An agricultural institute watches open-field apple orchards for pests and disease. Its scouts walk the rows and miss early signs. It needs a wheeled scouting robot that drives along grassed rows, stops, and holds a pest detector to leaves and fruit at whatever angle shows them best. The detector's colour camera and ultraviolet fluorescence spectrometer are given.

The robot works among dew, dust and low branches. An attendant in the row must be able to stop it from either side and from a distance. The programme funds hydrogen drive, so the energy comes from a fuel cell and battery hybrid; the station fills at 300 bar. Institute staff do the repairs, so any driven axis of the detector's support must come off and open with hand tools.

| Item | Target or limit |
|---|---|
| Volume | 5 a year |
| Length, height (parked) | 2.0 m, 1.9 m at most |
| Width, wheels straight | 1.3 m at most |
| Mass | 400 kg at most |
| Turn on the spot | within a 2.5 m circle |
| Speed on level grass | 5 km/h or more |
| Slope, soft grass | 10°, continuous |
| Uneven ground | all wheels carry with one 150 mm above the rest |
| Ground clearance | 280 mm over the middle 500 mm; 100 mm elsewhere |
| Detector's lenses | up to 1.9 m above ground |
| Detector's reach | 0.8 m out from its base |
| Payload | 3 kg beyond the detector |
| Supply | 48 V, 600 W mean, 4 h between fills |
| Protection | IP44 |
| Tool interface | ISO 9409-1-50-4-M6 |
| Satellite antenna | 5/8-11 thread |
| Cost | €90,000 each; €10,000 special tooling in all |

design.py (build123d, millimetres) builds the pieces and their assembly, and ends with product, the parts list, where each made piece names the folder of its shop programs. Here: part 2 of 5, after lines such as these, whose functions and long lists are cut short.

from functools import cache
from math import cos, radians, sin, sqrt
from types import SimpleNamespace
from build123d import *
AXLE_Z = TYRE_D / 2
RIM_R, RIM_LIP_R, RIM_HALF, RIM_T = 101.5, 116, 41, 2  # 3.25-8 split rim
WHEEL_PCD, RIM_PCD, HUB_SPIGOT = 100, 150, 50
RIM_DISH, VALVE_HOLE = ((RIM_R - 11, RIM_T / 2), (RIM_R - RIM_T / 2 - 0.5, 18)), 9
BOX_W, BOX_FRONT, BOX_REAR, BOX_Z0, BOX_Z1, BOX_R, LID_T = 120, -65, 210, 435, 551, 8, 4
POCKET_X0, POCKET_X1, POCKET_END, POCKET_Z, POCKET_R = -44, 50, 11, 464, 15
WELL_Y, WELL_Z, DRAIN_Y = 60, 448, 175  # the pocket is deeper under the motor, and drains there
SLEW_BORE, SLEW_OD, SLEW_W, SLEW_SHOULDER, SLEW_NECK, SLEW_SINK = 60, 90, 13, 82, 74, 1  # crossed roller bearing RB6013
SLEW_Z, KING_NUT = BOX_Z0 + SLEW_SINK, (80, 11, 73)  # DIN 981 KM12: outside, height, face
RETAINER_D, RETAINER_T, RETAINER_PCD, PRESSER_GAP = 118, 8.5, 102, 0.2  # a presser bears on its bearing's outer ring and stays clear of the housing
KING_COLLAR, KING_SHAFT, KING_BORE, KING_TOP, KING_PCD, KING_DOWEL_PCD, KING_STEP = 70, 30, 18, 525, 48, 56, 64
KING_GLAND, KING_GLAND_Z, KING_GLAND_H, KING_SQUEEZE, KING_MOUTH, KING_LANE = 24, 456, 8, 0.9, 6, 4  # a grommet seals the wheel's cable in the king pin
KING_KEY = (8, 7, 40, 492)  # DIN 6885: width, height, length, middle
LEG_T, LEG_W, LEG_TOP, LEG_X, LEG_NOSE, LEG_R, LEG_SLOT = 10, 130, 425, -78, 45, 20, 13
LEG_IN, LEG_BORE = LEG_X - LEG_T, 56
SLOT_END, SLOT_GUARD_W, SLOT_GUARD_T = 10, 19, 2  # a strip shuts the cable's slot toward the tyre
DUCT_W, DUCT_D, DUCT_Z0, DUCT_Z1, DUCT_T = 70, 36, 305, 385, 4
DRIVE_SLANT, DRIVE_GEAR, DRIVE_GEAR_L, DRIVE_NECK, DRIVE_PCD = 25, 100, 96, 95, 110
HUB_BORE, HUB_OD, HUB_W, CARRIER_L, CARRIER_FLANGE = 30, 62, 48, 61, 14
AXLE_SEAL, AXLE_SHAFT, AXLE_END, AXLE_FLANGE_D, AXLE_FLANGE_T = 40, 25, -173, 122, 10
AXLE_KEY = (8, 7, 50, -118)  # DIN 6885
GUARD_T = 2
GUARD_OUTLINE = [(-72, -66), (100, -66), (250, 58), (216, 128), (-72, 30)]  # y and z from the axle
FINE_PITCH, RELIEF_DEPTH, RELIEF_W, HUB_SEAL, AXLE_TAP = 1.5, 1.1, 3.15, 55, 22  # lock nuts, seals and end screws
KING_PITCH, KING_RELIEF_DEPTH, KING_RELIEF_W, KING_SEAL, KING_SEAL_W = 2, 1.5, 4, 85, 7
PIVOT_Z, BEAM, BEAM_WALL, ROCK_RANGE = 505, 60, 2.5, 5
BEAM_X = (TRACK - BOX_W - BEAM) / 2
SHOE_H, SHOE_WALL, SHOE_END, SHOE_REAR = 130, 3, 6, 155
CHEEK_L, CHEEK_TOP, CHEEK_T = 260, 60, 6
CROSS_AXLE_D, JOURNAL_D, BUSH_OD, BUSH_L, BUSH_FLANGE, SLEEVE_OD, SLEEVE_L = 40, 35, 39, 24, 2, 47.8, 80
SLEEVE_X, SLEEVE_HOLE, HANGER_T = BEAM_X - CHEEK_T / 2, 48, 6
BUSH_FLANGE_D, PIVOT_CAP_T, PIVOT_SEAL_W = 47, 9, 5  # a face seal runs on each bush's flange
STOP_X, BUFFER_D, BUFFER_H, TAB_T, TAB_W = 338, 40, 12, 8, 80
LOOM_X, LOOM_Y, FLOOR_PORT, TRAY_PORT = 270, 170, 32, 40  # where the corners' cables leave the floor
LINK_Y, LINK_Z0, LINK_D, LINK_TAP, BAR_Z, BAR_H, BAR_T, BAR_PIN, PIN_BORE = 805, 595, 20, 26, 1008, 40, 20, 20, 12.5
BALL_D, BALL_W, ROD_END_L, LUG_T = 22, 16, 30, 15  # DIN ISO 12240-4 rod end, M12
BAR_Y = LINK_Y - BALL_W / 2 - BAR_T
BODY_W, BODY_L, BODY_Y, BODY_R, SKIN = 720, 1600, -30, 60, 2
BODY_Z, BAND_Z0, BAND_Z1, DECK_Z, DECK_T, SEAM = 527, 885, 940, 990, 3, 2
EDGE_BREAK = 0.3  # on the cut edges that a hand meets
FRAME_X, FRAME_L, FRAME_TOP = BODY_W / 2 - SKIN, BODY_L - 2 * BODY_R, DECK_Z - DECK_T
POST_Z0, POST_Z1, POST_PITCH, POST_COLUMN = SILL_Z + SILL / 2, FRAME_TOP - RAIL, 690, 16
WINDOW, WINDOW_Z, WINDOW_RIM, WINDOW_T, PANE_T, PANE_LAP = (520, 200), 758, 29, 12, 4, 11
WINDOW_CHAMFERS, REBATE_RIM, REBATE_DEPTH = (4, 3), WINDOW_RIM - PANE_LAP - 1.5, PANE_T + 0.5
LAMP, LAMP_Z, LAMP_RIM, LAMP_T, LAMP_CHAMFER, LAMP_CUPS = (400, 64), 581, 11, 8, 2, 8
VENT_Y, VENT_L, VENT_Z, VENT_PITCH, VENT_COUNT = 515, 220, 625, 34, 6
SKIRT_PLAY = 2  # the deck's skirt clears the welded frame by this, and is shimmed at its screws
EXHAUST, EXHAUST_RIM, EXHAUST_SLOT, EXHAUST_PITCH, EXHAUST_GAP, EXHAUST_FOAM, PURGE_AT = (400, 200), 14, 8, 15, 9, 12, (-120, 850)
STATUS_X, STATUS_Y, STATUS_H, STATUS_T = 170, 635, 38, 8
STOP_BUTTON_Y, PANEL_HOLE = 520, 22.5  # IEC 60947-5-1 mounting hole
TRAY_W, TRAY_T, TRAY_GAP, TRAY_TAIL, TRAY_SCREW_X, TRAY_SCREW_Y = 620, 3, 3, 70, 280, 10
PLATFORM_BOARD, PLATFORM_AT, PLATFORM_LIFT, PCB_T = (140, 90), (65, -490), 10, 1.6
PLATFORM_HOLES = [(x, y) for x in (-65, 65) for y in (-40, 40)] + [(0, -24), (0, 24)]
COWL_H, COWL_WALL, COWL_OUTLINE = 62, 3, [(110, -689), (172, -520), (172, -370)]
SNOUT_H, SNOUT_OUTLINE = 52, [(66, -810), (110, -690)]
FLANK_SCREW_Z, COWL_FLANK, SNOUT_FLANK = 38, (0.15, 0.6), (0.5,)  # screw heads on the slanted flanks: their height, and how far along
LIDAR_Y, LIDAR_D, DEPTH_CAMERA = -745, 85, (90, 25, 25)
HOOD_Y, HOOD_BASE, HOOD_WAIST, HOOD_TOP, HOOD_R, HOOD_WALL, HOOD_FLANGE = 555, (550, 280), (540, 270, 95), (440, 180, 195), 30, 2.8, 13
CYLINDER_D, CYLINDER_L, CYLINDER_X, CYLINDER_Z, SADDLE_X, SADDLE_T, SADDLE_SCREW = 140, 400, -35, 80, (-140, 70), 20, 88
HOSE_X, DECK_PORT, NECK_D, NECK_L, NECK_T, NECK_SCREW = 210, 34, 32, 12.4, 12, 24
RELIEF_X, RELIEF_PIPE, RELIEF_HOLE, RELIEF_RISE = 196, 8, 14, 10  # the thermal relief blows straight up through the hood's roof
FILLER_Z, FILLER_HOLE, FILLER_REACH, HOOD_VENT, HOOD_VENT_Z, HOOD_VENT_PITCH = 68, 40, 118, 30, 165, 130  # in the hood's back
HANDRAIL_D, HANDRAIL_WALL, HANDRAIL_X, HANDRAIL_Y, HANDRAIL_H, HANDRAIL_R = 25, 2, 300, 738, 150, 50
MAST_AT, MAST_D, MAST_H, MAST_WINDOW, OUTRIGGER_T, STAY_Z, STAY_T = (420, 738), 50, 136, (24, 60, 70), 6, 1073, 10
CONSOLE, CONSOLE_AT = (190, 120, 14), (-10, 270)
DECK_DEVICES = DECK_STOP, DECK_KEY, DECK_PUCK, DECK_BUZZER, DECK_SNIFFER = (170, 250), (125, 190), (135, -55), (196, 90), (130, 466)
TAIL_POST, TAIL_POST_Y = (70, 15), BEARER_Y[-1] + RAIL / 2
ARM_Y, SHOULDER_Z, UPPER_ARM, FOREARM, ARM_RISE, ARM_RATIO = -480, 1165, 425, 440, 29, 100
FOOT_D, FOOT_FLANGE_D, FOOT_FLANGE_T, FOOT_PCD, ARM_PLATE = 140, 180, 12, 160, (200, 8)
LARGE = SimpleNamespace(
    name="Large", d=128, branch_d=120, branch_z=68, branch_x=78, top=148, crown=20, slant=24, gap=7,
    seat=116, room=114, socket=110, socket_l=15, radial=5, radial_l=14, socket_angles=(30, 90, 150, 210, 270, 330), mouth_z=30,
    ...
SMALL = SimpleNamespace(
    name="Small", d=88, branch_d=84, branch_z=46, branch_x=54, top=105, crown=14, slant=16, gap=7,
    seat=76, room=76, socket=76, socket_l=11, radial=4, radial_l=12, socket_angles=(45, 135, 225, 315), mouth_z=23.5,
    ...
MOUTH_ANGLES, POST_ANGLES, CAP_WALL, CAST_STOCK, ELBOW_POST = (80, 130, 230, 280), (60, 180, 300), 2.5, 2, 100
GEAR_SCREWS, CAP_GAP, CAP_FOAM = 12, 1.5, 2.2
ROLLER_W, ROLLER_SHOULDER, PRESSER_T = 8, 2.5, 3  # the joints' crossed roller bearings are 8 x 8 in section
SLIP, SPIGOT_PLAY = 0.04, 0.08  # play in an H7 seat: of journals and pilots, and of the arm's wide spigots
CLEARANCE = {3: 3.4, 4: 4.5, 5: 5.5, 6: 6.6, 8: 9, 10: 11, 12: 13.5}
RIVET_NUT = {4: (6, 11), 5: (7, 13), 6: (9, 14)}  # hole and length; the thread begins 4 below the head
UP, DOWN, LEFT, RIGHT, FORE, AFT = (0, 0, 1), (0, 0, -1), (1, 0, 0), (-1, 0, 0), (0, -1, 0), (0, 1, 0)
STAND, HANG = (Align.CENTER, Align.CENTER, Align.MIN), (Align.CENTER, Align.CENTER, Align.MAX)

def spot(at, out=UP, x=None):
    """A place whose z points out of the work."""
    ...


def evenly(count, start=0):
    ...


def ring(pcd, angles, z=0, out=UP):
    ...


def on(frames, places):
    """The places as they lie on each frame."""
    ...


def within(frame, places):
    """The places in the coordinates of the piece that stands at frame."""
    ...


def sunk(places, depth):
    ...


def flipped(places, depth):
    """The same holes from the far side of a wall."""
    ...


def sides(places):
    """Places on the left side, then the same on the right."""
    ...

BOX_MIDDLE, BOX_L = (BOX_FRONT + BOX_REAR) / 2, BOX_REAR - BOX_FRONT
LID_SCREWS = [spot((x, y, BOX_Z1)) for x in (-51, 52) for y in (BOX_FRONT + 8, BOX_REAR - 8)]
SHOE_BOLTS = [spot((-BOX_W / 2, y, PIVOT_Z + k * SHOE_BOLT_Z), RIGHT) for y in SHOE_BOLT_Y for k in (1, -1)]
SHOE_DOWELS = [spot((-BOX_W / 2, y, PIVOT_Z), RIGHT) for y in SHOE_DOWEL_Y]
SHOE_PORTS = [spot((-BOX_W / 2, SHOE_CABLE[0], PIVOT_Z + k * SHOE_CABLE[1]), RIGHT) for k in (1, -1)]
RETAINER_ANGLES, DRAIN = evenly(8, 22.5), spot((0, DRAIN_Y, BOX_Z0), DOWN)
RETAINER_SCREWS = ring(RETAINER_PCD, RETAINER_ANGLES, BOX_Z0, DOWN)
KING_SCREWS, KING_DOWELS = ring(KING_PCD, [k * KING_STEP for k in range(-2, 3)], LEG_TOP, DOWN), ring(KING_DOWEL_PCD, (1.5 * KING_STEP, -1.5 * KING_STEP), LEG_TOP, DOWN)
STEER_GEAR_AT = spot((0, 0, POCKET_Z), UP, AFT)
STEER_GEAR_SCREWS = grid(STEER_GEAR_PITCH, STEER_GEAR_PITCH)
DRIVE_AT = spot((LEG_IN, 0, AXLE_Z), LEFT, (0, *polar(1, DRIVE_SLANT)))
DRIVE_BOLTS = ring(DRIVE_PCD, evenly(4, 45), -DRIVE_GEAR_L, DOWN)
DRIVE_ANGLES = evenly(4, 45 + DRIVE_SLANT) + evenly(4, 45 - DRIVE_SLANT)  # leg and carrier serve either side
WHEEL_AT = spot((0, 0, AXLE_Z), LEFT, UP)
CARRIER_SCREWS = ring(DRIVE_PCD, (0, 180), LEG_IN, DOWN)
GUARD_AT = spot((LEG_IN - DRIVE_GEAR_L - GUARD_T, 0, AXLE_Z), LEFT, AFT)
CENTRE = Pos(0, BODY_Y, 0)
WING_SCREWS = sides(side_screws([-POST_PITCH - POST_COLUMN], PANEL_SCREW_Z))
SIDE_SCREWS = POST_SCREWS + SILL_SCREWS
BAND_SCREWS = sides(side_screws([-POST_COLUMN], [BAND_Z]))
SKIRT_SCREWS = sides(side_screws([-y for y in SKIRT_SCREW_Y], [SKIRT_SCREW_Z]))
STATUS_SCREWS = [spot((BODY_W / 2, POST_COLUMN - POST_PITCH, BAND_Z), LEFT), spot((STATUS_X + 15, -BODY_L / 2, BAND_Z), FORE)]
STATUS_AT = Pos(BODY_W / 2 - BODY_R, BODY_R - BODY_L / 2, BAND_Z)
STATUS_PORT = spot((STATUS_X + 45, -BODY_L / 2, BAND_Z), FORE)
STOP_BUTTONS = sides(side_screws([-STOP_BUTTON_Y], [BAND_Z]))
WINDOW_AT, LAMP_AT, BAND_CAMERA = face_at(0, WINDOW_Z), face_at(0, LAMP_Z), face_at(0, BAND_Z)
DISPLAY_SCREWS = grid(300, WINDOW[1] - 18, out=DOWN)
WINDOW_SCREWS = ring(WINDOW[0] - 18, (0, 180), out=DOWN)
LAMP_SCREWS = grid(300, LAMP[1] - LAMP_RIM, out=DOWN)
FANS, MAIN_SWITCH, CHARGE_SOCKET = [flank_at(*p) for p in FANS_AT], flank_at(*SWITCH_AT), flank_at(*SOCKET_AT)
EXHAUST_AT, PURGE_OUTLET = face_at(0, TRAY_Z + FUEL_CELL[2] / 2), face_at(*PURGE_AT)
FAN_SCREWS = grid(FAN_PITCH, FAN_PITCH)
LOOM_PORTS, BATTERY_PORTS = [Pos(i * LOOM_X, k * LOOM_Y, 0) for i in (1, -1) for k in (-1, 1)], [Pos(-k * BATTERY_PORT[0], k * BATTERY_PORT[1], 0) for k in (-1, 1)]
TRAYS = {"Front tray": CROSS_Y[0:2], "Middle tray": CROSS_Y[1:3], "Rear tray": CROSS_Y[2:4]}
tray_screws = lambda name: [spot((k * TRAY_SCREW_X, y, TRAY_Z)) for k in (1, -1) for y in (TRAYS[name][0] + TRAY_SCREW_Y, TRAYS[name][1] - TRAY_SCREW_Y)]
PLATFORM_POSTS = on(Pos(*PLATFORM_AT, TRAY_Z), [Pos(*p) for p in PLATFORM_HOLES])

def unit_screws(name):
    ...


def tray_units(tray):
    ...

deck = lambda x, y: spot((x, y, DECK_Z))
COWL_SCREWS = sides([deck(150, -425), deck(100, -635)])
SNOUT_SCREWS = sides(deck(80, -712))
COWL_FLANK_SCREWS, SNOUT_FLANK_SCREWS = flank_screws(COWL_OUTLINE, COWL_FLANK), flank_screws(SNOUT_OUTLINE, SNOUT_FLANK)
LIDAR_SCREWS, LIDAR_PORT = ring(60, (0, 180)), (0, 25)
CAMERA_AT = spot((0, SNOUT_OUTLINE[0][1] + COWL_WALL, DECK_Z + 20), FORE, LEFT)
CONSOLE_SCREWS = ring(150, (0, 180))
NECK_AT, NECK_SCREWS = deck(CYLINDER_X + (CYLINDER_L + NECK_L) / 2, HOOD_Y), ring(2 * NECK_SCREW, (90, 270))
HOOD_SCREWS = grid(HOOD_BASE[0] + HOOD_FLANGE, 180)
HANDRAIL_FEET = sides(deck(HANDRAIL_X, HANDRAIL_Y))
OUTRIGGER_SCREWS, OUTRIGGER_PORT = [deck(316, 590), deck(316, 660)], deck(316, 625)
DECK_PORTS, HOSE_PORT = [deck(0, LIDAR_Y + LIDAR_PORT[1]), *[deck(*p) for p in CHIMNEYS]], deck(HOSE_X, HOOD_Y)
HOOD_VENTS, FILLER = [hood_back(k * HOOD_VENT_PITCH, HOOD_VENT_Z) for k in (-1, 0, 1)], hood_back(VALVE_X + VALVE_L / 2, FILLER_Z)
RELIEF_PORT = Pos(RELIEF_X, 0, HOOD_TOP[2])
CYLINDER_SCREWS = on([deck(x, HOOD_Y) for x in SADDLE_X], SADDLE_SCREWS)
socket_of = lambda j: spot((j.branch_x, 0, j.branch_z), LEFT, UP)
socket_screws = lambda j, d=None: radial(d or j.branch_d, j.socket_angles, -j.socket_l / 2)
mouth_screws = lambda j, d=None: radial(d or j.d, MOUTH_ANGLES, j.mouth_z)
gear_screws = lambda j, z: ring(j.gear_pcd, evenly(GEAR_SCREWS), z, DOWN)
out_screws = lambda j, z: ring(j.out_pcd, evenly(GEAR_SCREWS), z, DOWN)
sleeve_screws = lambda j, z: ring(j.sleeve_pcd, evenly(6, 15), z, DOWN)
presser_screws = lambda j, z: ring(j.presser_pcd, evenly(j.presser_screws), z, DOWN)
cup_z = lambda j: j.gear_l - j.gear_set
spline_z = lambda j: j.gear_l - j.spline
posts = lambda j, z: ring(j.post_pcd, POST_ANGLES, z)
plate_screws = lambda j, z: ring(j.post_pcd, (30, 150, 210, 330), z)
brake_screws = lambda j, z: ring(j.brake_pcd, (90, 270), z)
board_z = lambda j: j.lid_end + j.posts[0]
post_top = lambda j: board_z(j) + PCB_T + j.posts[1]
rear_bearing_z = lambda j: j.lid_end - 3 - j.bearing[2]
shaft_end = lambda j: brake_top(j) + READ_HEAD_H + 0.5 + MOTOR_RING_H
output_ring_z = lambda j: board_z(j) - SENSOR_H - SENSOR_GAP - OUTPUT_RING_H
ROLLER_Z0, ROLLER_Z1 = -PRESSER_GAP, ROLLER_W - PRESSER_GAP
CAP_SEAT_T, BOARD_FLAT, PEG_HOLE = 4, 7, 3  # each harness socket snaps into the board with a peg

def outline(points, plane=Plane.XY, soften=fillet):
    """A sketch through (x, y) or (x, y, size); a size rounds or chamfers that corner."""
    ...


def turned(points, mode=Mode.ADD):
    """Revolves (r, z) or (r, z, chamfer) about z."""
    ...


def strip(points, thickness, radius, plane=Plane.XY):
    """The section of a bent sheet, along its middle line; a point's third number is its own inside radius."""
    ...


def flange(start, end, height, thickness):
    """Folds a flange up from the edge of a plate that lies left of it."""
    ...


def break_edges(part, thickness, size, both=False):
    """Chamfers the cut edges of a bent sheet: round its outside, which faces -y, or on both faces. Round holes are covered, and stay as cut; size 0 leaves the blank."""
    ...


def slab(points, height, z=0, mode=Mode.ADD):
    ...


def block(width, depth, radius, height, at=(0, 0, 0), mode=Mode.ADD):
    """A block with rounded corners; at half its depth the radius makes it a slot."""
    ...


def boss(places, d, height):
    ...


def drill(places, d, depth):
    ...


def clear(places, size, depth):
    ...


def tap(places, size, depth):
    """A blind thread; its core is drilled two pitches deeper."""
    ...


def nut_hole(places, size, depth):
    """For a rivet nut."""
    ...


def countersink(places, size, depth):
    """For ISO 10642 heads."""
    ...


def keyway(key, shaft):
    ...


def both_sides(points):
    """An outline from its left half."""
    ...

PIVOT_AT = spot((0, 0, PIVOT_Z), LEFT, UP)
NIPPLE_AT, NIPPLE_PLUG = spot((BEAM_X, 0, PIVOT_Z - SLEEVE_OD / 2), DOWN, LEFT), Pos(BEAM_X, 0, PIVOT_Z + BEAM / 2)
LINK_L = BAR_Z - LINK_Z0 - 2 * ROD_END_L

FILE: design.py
def make_pivot_cheek():
    low = -BEAM / 2
    with BuildPart() as part:
        slab([(low, -CHEEK_L / 2, 5), (BEAM / 2, -CHEEK_L / 2, 10), (CHEEK_TOP, -40, 40), (CHEEK_TOP, 40, 40), (BEAM / 2, CHEEK_L / 2, 10), (low, CHEEK_L / 2, 5)], CHEEK_T, -CHEEK_T)
        drill(Location(), SLEEVE_HOLE, CHEEK_T)
    return part.part


def make_pivot_sleeve(stock=0):
    """stock is what the lathe leaves in its bore until it is welded in."""
    r, bore, z = SLEEVE_OD / 2, BUSH_OD / 2 - stock, SLEEVE_L / 2
    with BuildPart() as part:
        turned([(bore, -z, 0.5 + stock), (r, -z, 0.5), (r, z, 0.5), (bore, z, 0.5 + stock)])
        drill(within(PIVOT_AT * Pos(0, 0, SLEEVE_X), NIPPLE_AT), 6, 6)
    return part.part


def make_pivot_cap():
    """Its step carries the outer seal."""
    r, step = BUSH_FLANGE_D / 2, PIVOT_SEAL_W + 0.1
    with BuildPart() as part:
        turned([(0, 0), (CROSS_AXLE_D / 2, 0, 0.5), (CROSS_AXLE_D / 2, step), (r, step), (r, PIVOT_CAP_T, 1.5), (0, PIVOT_CAP_T)])
        countersink(Pos(0, 0, PIVOT_CAP_T), 10, PIVOT_CAP_T)
    return part.part


def make_stop_tab():
    """Lies across the beam's underside, so that both webs carry it."""
    near, far, tip = BEAM_X - BEAM / 2 - STOP_X, BEAM_X + BEAM / 2 - 2 * BEAM_WALL - STOP_X, BUFFER_D / 2 + 2
    with BuildPart() as part:
        slab([(-tip, -tip, 10), (near, -TAB_W / 2), (far, -TAB_W / 2), (far, TAB_W / 2), (near, TAB_W / 2), (-tip, tip, 10)], TAB_T, -TAB_T)
        drill(Location(), 6, TAB_T)
    return part.part


def make_link_lug():
    foot = PIVOT_Z + SHOE_H / 2 - LINK_Z0
    with BuildPart() as part:
        slab([(foot, -15), (16, -15, 12), (16, 15, 12), (foot, 15)], LUG_T, -LUG_T)
        drill(Location(), 12, LUG_T)
    return part.part


def make_link_rod():
    with BuildPart() as part:
        turned([(0, 0), (LINK_D / 2, 0, 1), (LINK_D / 2, LINK_L, 1), (0, LINK_L)])
        tap([spot((0, 0, LINK_L)), spot((0, 0, 0), DOWN)], 12, LINK_TAP)
    return part.part


def make_differential_bar():
    with BuildPart() as part:
        block(2 * BEAM_X + BAR_H, BAR_H, 12, BAR_T)
        drill(Pos(0, 0, BAR_T), BAR_PIN + 3, BAR_T)
        drill(ring(2 * BEAM_X, (0, 180), BAR_T), 12, BAR_T)
    return part.part


PIN_SHOULDER = BAR_Y - TAIL_POST_Y - TAIL_POST[1] - 1.6
PIN_L = PIN_SHOULDER + BAR_T + 3.2


def make_differential_pin():
    j = (BAR_PIN - SLIP) / 2
    with BuildPart() as part:
        turned([(0, 0), (15, 0, 0.5), (15, PIN_SHOULDER, 0.5), (j, PIN_SHOULDER), (j, PIN_L, 0.5), (0, PIN_L)])
        drill(Pos(0, 0, PIN_L), PIN_BORE, PIN_L)
    return part.part


# ================================================================ Corner
SLEW_SEAT = SLEW_SINK + SLEW_W
KING_NUT_ROOM = SLEW_SEAT + KING_NUT[1] + 1


def corner_housing():
    """Holds the steering bearing in its floor, and gearbox and motor in its pocket."""
    wall = BOX_W / 2 + POCKET_X0
    block(BOX_W, BOX_L, BOX_R, BOX_Z1 - BOX_Z0, (0, BOX_MIDDLE, 0))
    block(POCKET_X1 - POCKET_X0, BOX_L - 2 * POCKET_END, POCKET_R, BOX_Z1 - POCKET_Z, ((POCKET_X0 + POCKET_X1) / 2, BOX_MIDDLE, POCKET_Z - BOX_Z0), Mode.SUBTRACT)
    well = BOX_REAR - POCKET_END - WELL_Y
    block(POCKET_X1 - POCKET_X0, well, POCKET_R, POCKET_Z - WELL_Z, ((POCKET_X0 + POCKET_X1) / 2, WELL_Y + well / 2, WELL_Z - BOX_Z0), Mode.SUBTRACT)
    turned([(0, 0), (SLEW_OD / 2 + 0.5, 0), (SLEW_OD / 2, 0.5), (SLEW_OD / 2, SLEW_SEAT), (SLEW_SHOULDER / 2, SLEW_SEAT), (SLEW_SHOULDER / 2, KING_NUT_ROOM),
            (SLEW_NECK / 2, KING_NUT_ROOM), (SLEW_NECK / 2, POCKET_Z - BOX_Z0), (0, POCKET_Z - BOX_Z0)], Mode.SUBTRACT)
    here = lambda places: within(Pos(0, 0, BOX_Z0), places)
    tap(here(LID_SCREWS), 4, 9)
    tap(here(RETAINER_SCREWS), 5, 14)
    tap(here(on(STEER_GEAR_AT, STEER_GEAR_SCREWS)), 5, 11.5)
    drill(here(DRAIN), 10, WELL_Z - BOX_Z0)
    drill(here(SHOE_BOLTS), 10, wall)
    drill(here(SHOE_DOWELS), 8, wall)
    drill(here(SHOE_PORTS[0]), 25, wall)


def make_left_corner_housing():
    with BuildPart() as part:
        corner_housing()
    return part.part


def make_right_corner_housing():
    with BuildPart() as part:
        corner_housing()
        mirror(about=Plane.YZ, mode=Mode.REPLACE)
    return part.part


LID_AT = spot((0, BOX_MIDDLE, BOX_Z1), UP, LEFT)


def make_corner_lid():
    with BuildPart() as part:
        block(BOX_W, BOX_L, BOX_R, LID_T)
        clear(within(LID_AT, sunk(LID_SCREWS, -LID_T)), 4, LID_T)
    return part.part


def make_bearing_retainer():
    """Its spigot enters the seat and clamps the two halves of the outer ring."""
    spigot, shoulder, floor = SLEW_OD / 2 - 0.05, SLEW_SHOULDER / 2, RETAINER_T - KING_SEAL_W - 0.5
    with BuildPart() as part:
        turned([(shoulder, -SLEW_SINK, 0.3), (spigot, -SLEW_SINK, 0.3), (spigot, PRESSER_GAP), (RETAINER_D / 2, PRESSER_GAP, 0.3), (RETAINER_D / 2, RETAINER_T, 1),
                (KING_SEAL / 2, RETAINER_T, 0.5), (KING_SEAL / 2, floor), (shoulder, floor)])
        countersink(ring(RETAINER_PCD, RETAINER_ANGLES, RETAINER_T), 5, RETAINER_T)
    return part.part


KING_AT = Pos(0, 0, LEG_TOP)
KING_SEAT = SLEW_Z - LEG_TOP
KING_THREAD = (KING_SEAT + SLEW_W - 1, POCKET_Z - LEG_TOP - 2.5)
KING_KEYWAY = (*KING_KEY[:3], KING_KEY[3] - LEG_TOP)


def make_king_pin():
    """Five M8 of class 10.9 keep its collar shut on the leg up to 680 N m; the wheel's peak torque gives 276."""
    seat, shaft, top, (relief, thread_end) = SLEW_BORE / 2, (KING_SHAFT - 0.02) / 2, KING_TOP - LEG_TOP, KING_THREAD
    root, gland = seat - KING_RELIEF_DEPTH, KING_GLAND_Z - LEG_TOP
    with BuildPart() as part:
        turned([(KING_GLAND / 2, 0, KING_MOUTH), (KING_COLLAR / 2, 0, 1), (KING_COLLAR / 2, KING_SEAT, 1), (seat + 0.005, KING_SEAT), (seat + 0.005, relief),
                (root, relief), (root, relief + KING_RELIEF_W), (seat, relief + KING_RELIEF_W), (seat, thread_end, 1),  # M60 x 2
                (shaft, thread_end), (shaft, top, 1), (KING_BORE / 2, top, 1.5), (KING_BORE / 2, gland), (KING_GLAND / 2, gland)])
        tap(within(KING_AT, KING_SCREWS), 8, 17)
        drill(within(KING_AT, KING_DOWELS), 6, 9)
        keyway(KING_KEYWAY, KING_SHAFT)
    return part.part


LEG_AT = Pos(0, 0, AXLE_Z)


def make_leg():
    top, x = LEG_TOP - AXLE_Z, LEG_X - LEG_T / 2
    with BuildPart() as part:
        extrude(strip([(LEG_NOSE, top - LEG_T / 2), (x, top - LEG_T / 2), (x, -LEG_W / 2 - 1)], LEG_T, LEG_R, Plane.XZ), LEG_W / 2, both=True)
        fillet(part.edges().filter_by(Axis.Z).group_by(Axis.X)[-1], 40)
        fillet(part.edges().filter_by(Axis.X).group_by(Axis.Z)[0], LEG_W / 2 - 1)
        # the cable's way from the king pin, over the bend
        block(200, LEG_SLOT, LEG_SLOT, -LEG_T - LEG_R - 10, (SLOT_END - 100, 0, top), Mode.SUBTRACT)
        hub = lambda places: within(LEG_AT, on(WHEEL_AT, places))
        drill(hub(Pos(0, 0, LEG_X)), LEG_BORE, LEG_T)
        clear(hub(ring(DRIVE_PCD, DRIVE_ANGLES, LEG_X)), 8, LEG_T)
        countersink(hub(CARRIER_SCREWS), 6, LEG_T)
        countersink(within(LEG_AT, sunk(KING_SCREWS, -LEG_T)), 8, LEG_T)
        drill(within(LEG_AT, sunk(KING_DOWELS, -LEG_T)), 6, LEG_T)
    return part.part


def make_slot_guard():
    x, z = LEG_X + SLOT_GUARD_T / 2, LEG_TOP - AXLE_Z - LEG_T - SLOT_GUARD_T / 2
    with BuildPart() as part:
        extrude(strip([(SLOT_END + 3, z), (x, z), (x, z - LEG_R - 14)], SLOT_GUARD_T, LEG_R - SLOT_GUARD_T, Plane.XZ), SLOT_GUARD_W / 2, both=True)
    return part.part


def make_leg_duct():
    x, y = DUCT_T / 2 - DUCT_D, (DUCT_W - DUCT_T) / 2
    with BuildPart() as part:
        extrude(strip([(0, y), (x, y), (x, -y), (0, -y)], DUCT_T, DUCT_T), DUCT_Z1 - DUCT_Z0, dir=UP)
    return part.part


def make_hub_carrier():
    bore, seal = (HUB_OD - 0.02) / 2, HUB_SEAL / 2
    with BuildPart() as part:
        turned([(bore, 0, 0.5), (64, 0, 0.5), (64, CARRIER_FLANGE, 1), (40, CARRIER_FLANGE, 2), (40, CARRIER_L, 1), (seal, CARRIER_L, 0.5), (seal, HUB_W), (bore, HUB_W)])
        drill(ring(DRIVE_PCD, DRIVE_ANGLES, CARRIER_FLANGE), 8, CARRIER_FLANGE)
        drill(ring(DRIVE_PCD, (0, 180), CARRIER_FLANGE), 6, CARRIER_FLANGE)
    return part.part


AXLE_THREAD = (LEG_X - 9, LEG_X + 2)


def make_wheel_axle():
    seat, shaft, face, (thread_end, relief) = HUB_BORE / 2, (AXLE_SHAFT - 0.02) / 2, -RIM_T - AXLE_FLANGE_T, AXLE_THREAD
    with BuildPart() as part:
        turned([(0, AXLE_END), (shaft, AXLE_END, 1), (shaft, thread_end), (seat, thread_end, 1),  # M30 x 1.5
                (seat, relief - RELIEF_W), (seat - RELIEF_DEPTH, relief - RELIEF_W), (seat - RELIEF_DEPTH, relief), (seat + 0.005, relief), (seat + 0.005, LEG_X + HUB_W),
                (AXLE_SEAL / 2, LEG_X + HUB_W, 1), (AXLE_SEAL / 2, face), (AXLE_FLANGE_D / 2, face, 1), (AXLE_FLANGE_D / 2, -RIM_T, 1),
                (HUB_SPIGOT / 2 - 0.15, -RIM_T), (HUB_SPIGOT / 2 - 0.15, 14, 3), (0, 14)])
        drill(ring(WHEEL_PCD, evenly(4), -RIM_T), 10, AXLE_FLANGE_T)
        tap(spot((0, 0, AXLE_END), DOWN), 8, AXLE_TAP)
        keyway(AXLE_KEY, AXLE_SHAFT)
    return part.part


DISH = Vector(RIM_DISH[1]) - Vector(RIM_DISH[0])
VALVE_AT = spot((RIM_DISH[0][0] + 0.54 * DISH.X, 0, RIM_DISH[0][1] + 0.54 * DISH.Y), (-DISH.Y, 0, DISH.X), AFT)


def rim_section():
    t = RIM_T / 2
    return strip([(HUB_SPIGOT / 2, t), *RIM_DISH, (RIM_R - t, RIM_HALF + t), (RIM_LIP_R, RIM_HALF + t + 5)], RIM_T, 4, Plane.XZ)


def make_rim_half():
    with BuildPart() as part:
        revolve(rim_section(), Axis.Z)
        clear(ring(WHEEL_PCD, evenly(4), RIM_T), 10, RIM_T)
        clear(ring(RIM_PCD, evenly(4, 45), RIM_T), 8, RIM_T)
        drill(sunk(VALVE_AT, -RIM_T), VALVE_HOLE, 2 * RIM_T)
    return part.part


def drive_guard():
    """A side plate with a skid folded under gearbox and motor."""
    slab([*GUARD_OUTLINE[:3], *[(*p, 12) for p in GUARD_OUTLINE[3:]]], GUARD_T)
    for a, b in zip(GUARD_OUTLINE[:2], GUARD_OUTLINE[1:3]):
        step = (Vector(b) - Vector(a)).normalized() * 2
        flange(Vector(a) + step, Vector(b) - step, DRIVE_GEAR_L - 4, GUARD_T)
    clear(within(GUARD_AT, flipped(on(DRIVE_AT, DRIVE_BOLTS), 0)), 8, GUARD_T)


def make_left_drive_guard(edge=EDGE_BREAK):
    with BuildPart() as part:
        drive_guard()
        break_edges(part, GUARD_T, edge, both=True)
    return part.part


def make_right_drive_guard(edge=EDGE_BREAK):
    with BuildPart() as part:
        drive_guard()
        break_edges(part, GUARD_T, edge, both=True)
        mirror(about=Plane.XZ, mode=Mode.REPLACE)
    return part.part


# ================================================================ Panels
END_AT = Pos(0, -BODY_L / 2, 0)  # end panels, band and skirt have their origin under the middle of the body's end
WING, HALF = BODY_L / 2 - POST_PITCH - SEAM / 2, (BODY_L - SEAM) / 2


def wrap(z0, z1, reach, thickness=SKIN, out=0):
    """A strip round one end of the body; its inside stands out from the frame by out."""
    x, y = FRAME_X + out + thickness / 2, SKIN - out - thickness / 2
    extrude(strip(both_sides([(x, reach), (x, y)]), thickness, BODY_R - SKIN + out, Plane.XY.offset(z0)), z1 - z0, dir=UP)


def end_holes(places, d, z0):
    drill(within(END_AT * Pos(0, 0, z0), places), d, SKIN)


def make_front_panel(edge=EDGE_BREAK):
    here = lambda place: within(END_AT * Pos(0, 0, BODY_Z), place)[0]
    with BuildPart() as part:
        wrap(0, BAND_Z0 - BODY_Z - SEAM, WING)
        for at, (width, height), rim in ((WINDOW_AT, WINDOW, WINDOW_RIM), (LAMP_AT, LAMP, LAMP_RIM)):
            block(width - 2 * rim, height - 2 * rim, height, -SKIN, here(at), Mode.SUBTRACT)
        end_holes(flipped(on(WINDOW_AT, DISPLAY_SCREWS + WINDOW_SCREWS) + on(LAMP_AT, LAMP_SCREWS), 0) + WING_SCREWS, CLEARANCE[4], BODY_Z)
        break_edges(part, SKIN, edge)
    return part.part


def make_rear_panel(edge=EDGE_BREAK):
    grille, (width, height) = within(END_AT * Pos(0, 0, BODY_Z), EXHAUST_AT)[0], EXHAUST
    with BuildPart() as part:
        wrap(0, BAND_Z0 - BODY_Z - SEAM, WING)
        for slot in GridLocations(width / 2 - 4, EXHAUST_PITCH, 2, height // EXHAUST_PITCH).local_locations:
            block(width / 2 - 14, EXHAUST_SLOT, EXHAUST_SLOT, -SKIN, grille * slot, Mode.SUBTRACT)
        end_holes(WING_SCREWS, CLEARANCE[4], BODY_Z)
        end_holes(PURGE_OUTLET, PANEL_HOLE, BODY_Z)
        break_edges(part, SKIN, edge)
    return part.part


SIDE_AT = spot((FRAME_X, 0, BODY_Z), LEFT, AFT)
RIGHT_SIDE_AT = CENTRE * Pos(SKIN - BODY_W, 0, 0) * SIDE_AT


def side_panel():
    height = BAND_Z0 - BODY_Z - SEAM
    block(2 * POST_PITCH - SEAM, height, 1, SKIN, (0, height / 2, 0))
    for k in range(VENT_COUNT):
        block(VENT_L, 7, 4, SKIN, (VENT_Y - BODY_Y, VENT_Z - BODY_Z + k * VENT_PITCH, 0), Mode.SUBTRACT)
    clear(within(SIDE_AT, SIDE_SCREWS), 4, SKIN)


def make_side_panel():
    with BuildPart() as part:
        side_panel()
    return part.part


def make_right_side_panel():
    with BuildPart() as part:
        side_panel()
        for fan in within(RIGHT_SIDE_AT, FANS):
            for y in range(-48, 49, 12):
                block(round(2 * sqrt(56**2 - y**2)), 8, 4, -SKIN, fan * Pos(0, y), Mode.SUBTRACT)
            clear(on(fan, FAN_SCREWS), 4, SKIN)
        drill(within(RIGHT_SIDE_AT, [MAIN_SWITCH, CHARGE_SOCKET]), PANEL_HOLE, SKIN)
    return part.part


def make_band(edge=EDGE_BREAK):
    with BuildPart() as part:
        wrap(0, BAND_Z1 - BAND_Z0, HALF)
        end_holes(BAND_SCREWS + sides(STATUS_SCREWS[0]), CLEARANCE[4], BAND_Z0)
        end_holes(sides(STATUS_SCREWS[1]), RIVET_NUT[4][0], BAND_Z0)
        end_holes(sides(STATUS_PORT), 7, BAND_Z0)
        end_holes([BAND_CAMERA, *STOP_BUTTONS], PANEL_HOLE, BAND_Z0)
        break_edges(part, SKIN, edge)
    return part.part


def make_deck_skirt():
    with BuildPart() as part:
        wrap(0, FRAME_TOP - BAND_Z1 - SEAM, HALF, out=SKIRT_PLAY)
        end_holes(sunk(SKIRT_SCREWS, -SKIRT_PLAY), CLEARANCE[4], BAND_Z1 + SEAM)
    return part.part


DECK_AT = Pos(0, BODY_Y, FRAME_TOP)


def make_deck():
    here = lambda places: within(DECK_AT, places)
    with BuildPart() as part:
        block(BODY_W + 2 * SKIRT_PLAY, BODY_L + 2 * SKIRT_PLAY, BODY_R + SKIRT_PLAY, DECK_T)
        block(TAIL_POST[0] + 4, TAIL_POST[1] + 4, 2, DECK_T, (0, TAIL_POST_Y + TAIL_POST[1] / 2 - BODY_Y, 0), Mode.SUBTRACT)
        drill(here(deck(0, ARM_Y)), FOOT_FLANGE_D + 4, DECK_T)
        drill(here([deck(*p) for p in DECK_DEVICES]), PANEL_HOLE, DECK_T)
        drill(here([*DECK_PORTS, HOSE_PORT]), DECK_PORT, DECK_T)
        drill(here([deck(*CONSOLE_AT), OUTRIGGER_PORT]), 14, DECK_T)
        clear(here(COWL_SCREWS + SNOUT_SCREWS + on(deck(*CONSOLE_AT), CONSOLE_SCREWS)), 4, DECK_T)
        clear(here(HANDRAIL_FEET), 8, DECK_T)
        nut_hole(here(on(deck(0, HOOD_Y), HOOD_SCREWS)), 4, DECK_T)
        nut_hole(here(CYLINDER_SCREWS + on(NECK_AT, NECK_SCREWS) + OUTRIGGER_SCREWS), 5, DECK_T)
    return part.part


def make_window_bezel():
    width, height = WINDOW
    with BuildPart() as part:
        block(width, height, height, WINDOW_T)
        chamfer(part.faces().sort_by(Axis.Z)[-1].edges(), WINDOW_CHAMFERS[0])
        block(width - 2 * WINDOW_RIM, height - 2 * WINDOW_RIM, height, WINDOW_T, mode=Mode.SUBTRACT)
        chamfer(part.faces().sort_by(Axis.Z)[-1].inner_wires()[0].edges(), WINDOW_CHAMFERS[1])
        block(*[size - 2 * REBATE_RIM for size in WINDOW], height, REBATE_DEPTH, mode=Mode.SUBTRACT)
        tap(DISPLAY_SCREWS + WINDOW_SCREWS, 4, 7)
    return part.part


def make_window_pane():
    with BuildPart() as part:
        block(*[size - 2 * (WINDOW_RIM - PANE_LAP) for size in WINDOW], WINDOW[1], PANE_T)
    return part.part


def make_lamp_bezel():
    width, height = LAMP
    with BuildPart() as part:
        block(width, height, height, LAMP_T)
        chamfer(part.faces().sort_by(Axis.Z)[-1].edges(), LAMP_CHAMFER)
        block(width - 2 * LAMP_RIM, height - 2 * LAMP_RIM, height, LAMP_T, mode=Mode.SUBTRACT)
        drill(LAMP_SCREWS, 4, LAMP_T)
    return part.part


def status_strip(inner, thickness, height, front, side):
    """Follows the body's corner; front and side are the straight lengths beyond the curve."""
    r = inner + thickness / 2
    return strip([(-front, -r), (r, -r), (r, side)], thickness, inner, Plane.XY.offset(-height / 2)), height


STATUS_FRONT, STATUS_SIDE = BODY_W / 2 - BODY_R - STATUS_X, BODY_L / 2 - BODY_R - STATUS_Y


def make_status_lamp():
    with BuildPart() as part:
        extrude(*status_strip(BODY_R, STATUS_T, STATUS_H, STATUS_FRONT, STATUS_SIDE), dir=UP)
        ends = part.edges().filter_by(Axis.Y).group_by(Axis.X)[0] + part.edges().filter_by(Axis.X).group_by(Axis.Y)[-1]
        fillet(ends, 12)
        extrude(*status_strip(BODY_R + 3, STATUS_T, 12.4, STATUS_FRONT - 24, 57), dir=UP, mode=Mode.SUBTRACT)
        clear(within(STATUS_AT, sunk(STATUS_SCREWS, -STATUS_T)), 4, STATUS_T)
        drill(within(STATUS_AT, sunk(STATUS_PORT, -STATUS_T)), 7, STATUS_T)
    return part.part


tray_at = lambda name: Pos(0, sum(TRAYS[name]) / 2, POST_Z0)


def tray(name, tail=0):
    here = lambda places: within(tray_at(name), places)
    block(TRAY_W, TRAYS[name][1] - TRAYS[name][0] - 2 * TRAY_GAP + tail, 8, TRAY_T, (0, tail / 2, 0))
    clear(here(tray_screws(name)), 4, TRAY_T)
    for unit in tray_units(name):
        nut_hole(here(unit_screws(unit)), 4, TRAY_T)


def make_front_tray():
    with BuildPart() as part:
        tray("Front tray")
        drill(within(tray_at("Front tray"), PLATFORM_POSTS), 3, TRAY_T)
    return part.part


def make_middle_tray():
    with BuildPart() as part:
        tray("Middle tray")
        drill(on(Pos(0, 0, TRAY_T), LOOM_PORTS + BATTERY_PORTS), TRAY_PORT, TRAY_T)
    return part.part


def make_rear_tray():
    with BuildPart() as part:
        tray("Rear tray", TRAY_TAIL)
    return part.part


def make_platform_board():
    with BuildPart() as part:
        block(*PLATFORM_BOARD, 3, PCB_T)
        drill([Pos(*p, PCB_T) for p in PLATFORM_HOLES], 3.2, PCB_T)
    return part.part


# ================================================================ On the deck
COWL_AT, SNOUT_AT = deck(0, ARM_Y), deck(0, LIDAR_Y)


def cover(at, half_outline, height, screws, flank):
    """An open-bottomed printed cover with bosses for inserts."""
    points = both_sides([(x, y - at.position.Y, 14) for x, y in half_outline])
    with BuildPart() as shell:
        slab(points, height)
        chamfer(shell.faces().sort_by(Axis.Z)[-1].edges(), 5)
        offset(amount=-COWL_WALL, openings=shell.faces().sort_by(Axis.Z)[0], kind=Kind.INTERSECTION)
    add(shell.part)
    boss(within(at, screws), 13, height - 2)
    for place in within(at, flank):
        rib = height - FLANK_SCREW_Z + 4
        block(rib, 12, 1, -10, place * Pos(rib / 2 - 6, 0, 0.1 - COWL_WALL))
    drill(flipped(within(at, screws), 0) + within(at, flank), 5, 9)


def make_cowl():
    with BuildPart() as part:
        cover(COWL_AT, COWL_OUTLINE, COWL_H, COWL_SCREWS, COWL_FLANK_SCREWS)
        drill(Pos(0, 0, COWL_H), FOOT_D + 3, COWL_WALL)
    return part.part


def make_sensor_nose():
    camera = within(SNOUT_AT, CAMERA_AT)[0]
    with BuildPart() as part:
        cover(SNOUT_AT, SNOUT_OUTLINE, SNOUT_H, SNOUT_SCREWS, SNOUT_FLANK_SCREWS)
        block(DEPTH_CAMERA[0] - 6, 14, 7, COWL_WALL, camera, Mode.SUBTRACT)
        # two hangers take the camera's back
        for k in (1, -1):
            block(12, 6, 1, SNOUT_H - 14, (k * 22.5, camera.position.Y + DEPTH_CAMERA[2] + 3.2, 12))
        clear(on(camera, ring(45, (0, 180), -DEPTH_CAMERA[2] - 6.2, DOWN)), 3, 6)
        clear(sunk(LIDAR_SCREWS, -SNOUT_H), 4, COWL_WALL)
        drill(Pos(*LIDAR_PORT, SNOUT_H), 14, COWL_WALL)
    return part.part


def hood_body(inset=0, drop=0):
    """The hood's outside, or with inset its inside."""
    (bx, by), (wx, wy, wz), (tx, ty, tz) = HOOD_BASE, HOOD_WAIST, HOOD_TOP
    rows = [(bx, by, -drop, inset), (wx, wy, wz - 0.3 * inset, inset), (tx, ty, tz - inset, 0.6 * inset)]
    sections = []
    for x, y, z, less in rows:
        with BuildSketch(Plane.XY.offset(z)) as section:
            RectangleRounded(x - 2 * less, y - 2 * less, HOOD_R - less)
        sections.append(section.sketch)
    with BuildPart() as body:
        loft(sections, ruled=True)
        fillet(body.faces().sort_by(Axis.Z)[-1].edges(), 14 - inset)
    return body.part

def make_hood():
    with BuildPart() as part:
        add(hood_body())
        Box(HOOD_BASE[0] + 2 * HOOD_FLANGE, HOOD_BASE[1] + 2 * HOOD_FLANGE, HOOD_WALL, align=STAND)
        add(hood_body(HOOD_WALL), mode=Mode.SUBTRACT)
        clear(sunk(HOOD_SCREWS, -HOOD_WALL), 4, HOOD_WALL)
        drill(HOOD_VENTS, HOOD_VENT, 2 * HOOD_WALL)
        drill(FILLER, FILLER_HOLE, 2 * HOOD_WALL)
        drill(RELIEF_PORT, RELIEF_HOLE, HOOD_WALL)
    return part.part


SADDLE_H, BAND_T, LINER_T = CYLINDER_Z - 12, 1.5, 3
STRAP_R = CYLINDER_D / 2 + 0.75 * LINER_T  # drawn down on its saddle, a strap squeezes its liner by a quarter


def saddle(d, screw_x, thickness):
    with BuildPart() as part:
        block(2 * screw_x + 20, SADDLE_H, 2, thickness, (0, SADDLE_H / 2, -thickness / 2))
        drill(Pos(0, CYLINDER_Z, thickness / 2), d, thickness)
        clear([spot((k * screw_x, SADDLE_H, 0), AFT) for k in (1, -1)], 5, SADDLE_H)
    return part.part


def make_cylinder_saddle():
    return saddle(CYLINDER_D, SADDLE_SCREW, SADDLE_T)


def make_neck_saddle():
    """Stands between the cylinder's shoulder and its valve, and so holds it lengthwise."""
    return saddle(NECK_D + 1, NECK_SCREW, NECK_T)


def make_cylinder_strap():
    t, r, drop = BAND_T / 2, STRAP_R, SADDLE_H - CYLINDER_Z
    with BuildPart() as part:
        section = strip(both_sides([(SADDLE_SCREW + 10, drop + t), (r + t, drop + t), (r + t, r + t, r - 1)]), BAND_T, BAND_T)
        extrude(section, SADDLE_T / 2, both=True)
        clear([spot((k * SADDLE_SCREW, drop + BAND_T, 0), AFT) for k in (1, -1)], 5, BAND_T)
    return part.part


PLUG_T = 3


def make_handrail():
    with BuildPart() as part:
        with BuildLine(Plane.XZ) as path:
            FilletPolyline(*both_sides([(HANDRAIL_X, PLUG_T), (HANDRAIL_X, HANDRAIL_H)]), radius=HANDRAIL_R)
        with BuildSketch(Pos(HANDRAIL_X, 0, PLUG_T)):
            Circle(HANDRAIL_D / 2)
            Circle(HANDRAIL_D / 2 - HANDRAIL_WALL, mode=Mode.SUBTRACT)
        sweep(path=path.line)
    return part.part


def make_handrail_plug():
    r = HANDRAIL_D / 2 - HANDRAIL_WALL - 0.15
    with BuildPart() as part:
        turned([(0, 0), (HANDRAIL_D / 2, 0, 0.3), (HANDRAIL_D / 2, PLUG_T), (r, PLUG_T), (r, 16, 1), (0, 16)])
        drill(Pos(0, 0, 16), 8, 16)
    return part.part


OUTRIGGER_AT = deck(*MAST_AT)


def make_outrigger():
    here = lambda places: within(OUTRIGGER_AT * Pos(0, 0, -OUTRIGGER_T), places)
    with BuildPart() as part:
        slab([(-118, -165, 10), (-75, -165, 10), (32, -32, 20), (32, 32, 25), (-45, 32, 20), (-118, -55, 10)], OUTRIGGER_T)
        clear(here(OUTRIGGER_SCREWS), 5, OUTRIGGER_T)
        drill(here(OUTRIGGER_PORT), 14, OUTRIGGER_T)
        clear(Pos(0, 0, OUTRIGGER_T), 8, OUTRIGGER_T)
    return part.part


MAST_STUD, MAST_RELIEF, MAST_TAP = 16, (12.6, 4), 18
MAST_THREAD, MAST_PITCH = 25.4 * 5 / 8, 25.4 / 11  # 5/8-11 UNC, the survey antenna's mount


def make_antenna_mast():
    (width, length, middle), root, start = MAST_WINDOW, MAST_RELIEF[0] / 2, MAST_H + MAST_RELIEF[1]
    with BuildPart() as part:
        turned([(0, 0), (MAST_D / 2, 0, 0.5), (MAST_D / 2, MAST_H, 1), (root, MAST_H), (root, start), (MAST_THREAD / 2, start), (MAST_THREAD / 2, MAST_H + MAST_STUD, 1.4), (0, MAST_H + MAST_STUD)])
        tap(spot((0, 0, 0), DOWN), 8, MAST_TAP)
        block(length, width, width, MAST_D, spot((-MAST_D / 2, 0, middle), LEFT, UP), Mode.SUBTRACT)
    return part.part


STAY_L = MAST_AT[0] - HANDRAIL_X
STAY_SCREWS = [spot((0, MAST_D / 2 + 8, STAY_T / 2), AFT), spot((-STAY_L, HANDRAIL_D / 2 + 8, STAY_T / 2), AFT)]


def make_antenna_stay():
    with BuildPart() as part:
        boss(Location(), MAST_D + 16, STAY_T)
        boss(Pos(-STAY_L, 0), HANDRAIL_D + 16, STAY_T)
        block(STAY_L, 22, 1, STAY_T, (-STAY_L / 2, 0, 0))
        drill(Pos(0, 0, STAY_T), MAST_D + 0.4, STAY_T)
        drill(Pos(-STAY_L, 0, STAY_T), HANDRAIL_D + 0.4, STAY_T)
        drill(STAY_SCREWS, 5, 10)
    return part.part


# ================================================================ Arm
tip_z = lambda j: j.branch_z + j.branch_d / 2 + 2


def cap_room(j, lift=0):
    """All that lies beyond the housing's slanted rim."""
    low, tip = j.branch_z + j.slant + lift, tip_z(j) + lift
    return outline([(-j.d, low - j.d), (tip - low, tip), (j.d, tip), (j.d, 3 * j.d), (-j.d, 3 * j.d)], Plane.XZ)


def housing_body(j, beyond=0):
    """Barrel and branch, blended, before the ends are cut."""
    with BuildPart() as body:
        boss(Pos(0, 0, -20), j.d, j.top + 40)
        boss(spot((0, 0, j.branch_z), LEFT, DOWN), j.branch_d, j.branch_x + beyond)
        fillet(body.edges().filter_by(GeomType.BSPLINE), 4)
    return body.part


def housing_core(j, beyond=0):
    with BuildPart() as core:
        boss(Pos(0, 0, -beyond), j.seat - 2 * CAST_STOCK, j.top + 2 * beyond)
        boss(Pos(0, 0, j.web + 4), j.room, j.top + beyond - j.web - 4)
        boss(spot((0, 0, j.branch_z), LEFT, DOWN), j.socket - 2 * CAST_STOCK, j.branch_x + beyond)
    return core.part


def seat_bore(place, d, depth):
    with Locations(place):
        Cylinder(d / 2, depth, align=HANG, mode=Mode.SUBTRACT)
        Cone(d / 2, d / 2 + 0.5, 0.5, align=HANG, mode=Mode.SUBTRACT)


def housing(j):
    with BuildPart() as part:
        add(housing_body(j))
        split(bisect_by=Plane.XY, keep=Keep.TOP)
        extrude(cap_room(j), j.d, both=True, mode=Mode.SUBTRACT)
        add(housing_core(j), mode=Mode.SUBTRACT)
        seat_bore(spot((0, 0, 0), DOWN), j.seat, j.web)
        seat_bore(socket_of(j), j.socket, j.socket_l)
        countersink(mouth_screws(j) + on(socket_of(j), socket_screws(j)), j.radial, 8)
        tap(presser_screws(j, 0), 3, 8)
    return part.part


def cap(j):
    with BuildPart() as part:
        r, z = j.d / 2, j.top
        revolve(outline([(r, 0), (r, z, j.crown), (0, z), (0, z - CAP_WALL), (r - CAP_WALL, z - CAP_WALL, j.crown - CAP_WALL), (r - CAP_WALL, 0)], Plane.XZ), Axis.Z)
        extrude(cap_room(j, CAP_GAP), j.d, both=True, mode=Mode.INTERSECT)
        boss(posts(j, post_top(j)), 10, z - post_top(j) - 2)
        clear(posts(j, z), 3, z - post_top(j))
        drill(posts(j, z), 6.5, z - post_top(j) - CAP_SEAT_T)
    return part.part


def motor_case(j):
    """Carries the reducer in its cup and the stator in its pot; its rim is the output bearing's shoulder."""
    out, seat, (stator, _) = (j.seat - SPIGOT_PLAY) / 2, (j.bearing[1] - 0.01) / 2, j.stator_z
    with BuildPart() as part:
        turned([(j.gear_d / 2, ROLLER_Z1, 0.5), (out, ROLLER_Z1, 0.3), (out, j.web, 0.8), (j.pot_d / 2, j.web), (j.pot_d / 2, j.pot_end, 0.3),
                (j.stator_d / 2 + 0.02, j.pot_end, 0.5), (j.stator_d / 2 + 0.02, stator), (j.stator_d / 2 - 2, stator), (j.stator_d / 2 - 2, j.web),
                (seat, j.web, 0.3), (seat, j.web - j.bearing[2]), (seat - 1.5, j.web - j.bearing[2]), (seat - 1.5, j.gear_l), (j.gear_d / 2, j.gear_l)])
        tap(gear_screws(j, j.gear_l), j.gear_screw, 2.25 * j.gear_screw)
        tap(mouth_screws(j, j.seat), j.radial, 2 * j.radial + 1)
        tap(plate_screws(j, j.pot_end), 3, 8)
    return part.part


def end_plate(j):
    seat, pilot, floor = (j.bearing[1] - 0.01) / 2, j.stator_d / 2, j.lid_end - 3
    with BuildPart() as part:
        turned([(seat, j.pot_end - 2, 0.3), (pilot, j.pot_end - 2, 0.3), (pilot, j.pot_end), (j.pot_d / 2, j.pot_end, 0.3), (j.pot_d / 2, j.lid_end, 0.3),
                (seat - 1.5, j.lid_end), (seat - 1.5, floor), (seat, floor)])
        depth = j.lid_end - j.pot_end + 2
        clear(plate_screws(j, j.lid_end), 3, depth)
        drill(posts(j, j.lid_end) + brake_screws(j, j.lid_end), 3, depth)
        drill(Pos(j.lead[0], 0, j.lid_end), j.lead[1], depth)  # the motor's leads
    return part.part


def rotor_shaft(j):
    bearing, hub, bore, (low, high) = (j.bearing[0] + 0.01) / 2, (j.bearing[0] - 0.98) / 2, j.shaft_bore / 2, j.stator_z
    shoulder, seat, start, rear = bearing + 1.5, (j.rotor_seat - SLIP) / 2, spline_z(j) + 0.5, rear_bearing_z(j)
    with BuildPart() as part:
        turned([(bore, start, 0.3), (hub, start, 0.3), (hub, j.gear_l - 1), (bearing, j.gear_l), (bearing, j.web), (shoulder, j.web), (shoulder, low - 2),
                (seat + 2, low - 2), (seat + 2, low), (seat, low), (seat, high), (shoulder, high + 1), (shoulder, rear), (bearing, rear), (bearing, j.lid_end - 1),
                (hub, j.lid_end), (hub, shaft_end(j), 0.3), (bore, shaft_end(j), 0.3)])
    return part.part


def output_flange(j):
    """Its hub centres the bearing's sleeve and carries the flexspline; its spigot bottoms in the next socket."""
    spigot, shoulder, end, tube = (j.socket - SPIGOT_PLAY) / 2, j.roller / 2 + ROLLER_SHOULDER, -j.gap - j.socket_l, (j.tube_d + 1) / 2
    hub, pilot, cup = (j.out_hub - SLIP) / 2, (j.out_pilot - SLIP) / 2, cup_z(j)
    with BuildPart() as part:
        turned([(tube, cup + 3, 0.3), (pilot, cup + 3, 0.3), (pilot, cup), (hub, cup, 0.3), (hub, ROLLER_Z0), (shoulder, ROLLER_Z0, 0.3), (shoulder, -j.gap), (spigot, -j.gap, 0.3),
                (spigot, end, 0.5), (j.recess / 2, end, 0.5), (j.recess / 2, -j.plate), (tube, -j.plate, 0.3)])
        clear(out_screws(j, -j.plate), j.out_screw, j.plate + cup)
        clear(sleeve_screws(j, -j.sleeve_grip), j.sleeve_screw, j.sleeve_grip)
        drill(on(Pos(0, 0, -j.gap), socket_screws(j, j.socket)), j.radial, (j.socket - j.recess) / 2 + 1)
    return part.part


def bearing_sleeve(j):
    """Lies round the flexspline; its lip draws the output bearing's inner ring down on the flange."""
    seat, lip, bore, floor, top = (j.roller + 0.01) / 2, j.roller / 2 + ROLLER_SHOULDER, j.cup_d / 2 + 1, cup_z(j) - 0.5, spline_z(j) - j.gear_screw - 0.5
    with BuildPart() as part:
        turned([(j.out_hub / 2, 0, 0.5), (seat, 0, 0.5), (seat, ROLLER_Z1), (lip, ROLLER_Z1), (lip, top, 0.3), (bore, top, 0.3), (bore, floor), (j.out_hub / 2, floor)])
        drill(sleeve_screws(j, 0), j.sleeve_screw, top)
    return part.part


def presser_ring(j):
    """Clamps the output bearing's outer ring against the motor case; the joint's seal runs on its face."""
    bore, face = j.seat / 2 - ROLLER_SHOULDER, ROLLER_Z0 - PRESSER_T
    with BuildPart() as part:
        turned([(bore, face, 0.3), (j.d / 2, face, 0.3), (j.d / 2, ROLLER_Z0, 0.3), (bore, ROLLER_Z0, 0.5)])
        clear(presser_screws(j, face), 3, PRESSER_T)
    return part.part


def cable_tube(j):
    """Pressed into the flange up to its head. Its shoulder sets the output ring's air gap, and its end runs in the board's bush."""
    bore, journal, body, seat, end = j.tube_d / 2 - 1, (j.tube_d - SLIP) / 2, j.tube_d / 2 + 0.4, (j.tube_d + 1.03) / 2, board_z(j) + PCB_T + 1
    with BuildPart() as part:
        turned([(bore, -j.plate - 2, 1.2), (seat + 2, -j.plate - 2, 0.3), (seat + 2, -j.plate), (seat, -j.plate), (seat, cup_z(j) + 2), (body, cup_z(j) + 3),
                (body, output_ring_z(j)), (journal, output_ring_z(j)), (journal, end, 0.3), (bore, end, 0.4)])
    return part.part


def driver_board(j):
    with BuildPart() as part:
        boss(Location(), j.board_d, PCB_T)
        split(bisect_by=Plane.YZ.offset(j.board_d / 2 - BOARD_FLAT), keep=Keep.BOTTOM)  # the cables pass here
        drill(Pos(0, 0, PCB_T), j.tube_d + 2, PCB_T)
        drill(posts(j, PCB_T), 3.2, PCB_T)
        drill([Pos(j.peg, k * j.plug[1], PCB_T) for k in (1, -1)], PEG_HOLE, PCB_T)
    return part.part


def make_large_housing():
    return housing(LARGE)


def make_small_housing():
    return housing(SMALL)


def make_large_cap():
    return cap(LARGE)


def make_small_cap():
    return cap(SMALL)


def make_large_motor_case():
    return motor_case(LARGE)


def make_small_motor_case():
    return motor_case(SMALL)


def make_large_end_plate():
    return end_plate(LARGE)


def make_small_end_plate():
    return end_plate(SMALL)


def make_large_rotor_shaft():
    return rotor_shaft(LARGE)


def make_small_rotor_shaft():
    return rotor_shaft(SMALL)


def make_large_output_flange():
    return output_flange(LARGE)


def make_small_output_flange():
    return output_flange(SMALL)


def make_large_bearing_sleeve():
    return bearing_sleeve(LARGE)


def make_small_bearing_sleeve():
    return bearing_sleeve(SMALL)


def make_large_presser_ring():
    return presser_ring(LARGE)


def make_small_presser_ring():
    return presser_ring(SMALL)


def make_large_cable_tube():
    return cable_tube(LARGE)


def make_small_cable_tube():
    return cable_tube(SMALL)


def make_large_driver_board():
    return driver_board(LARGE)


def make_small_driver_board():
    return driver_board(SMALL)
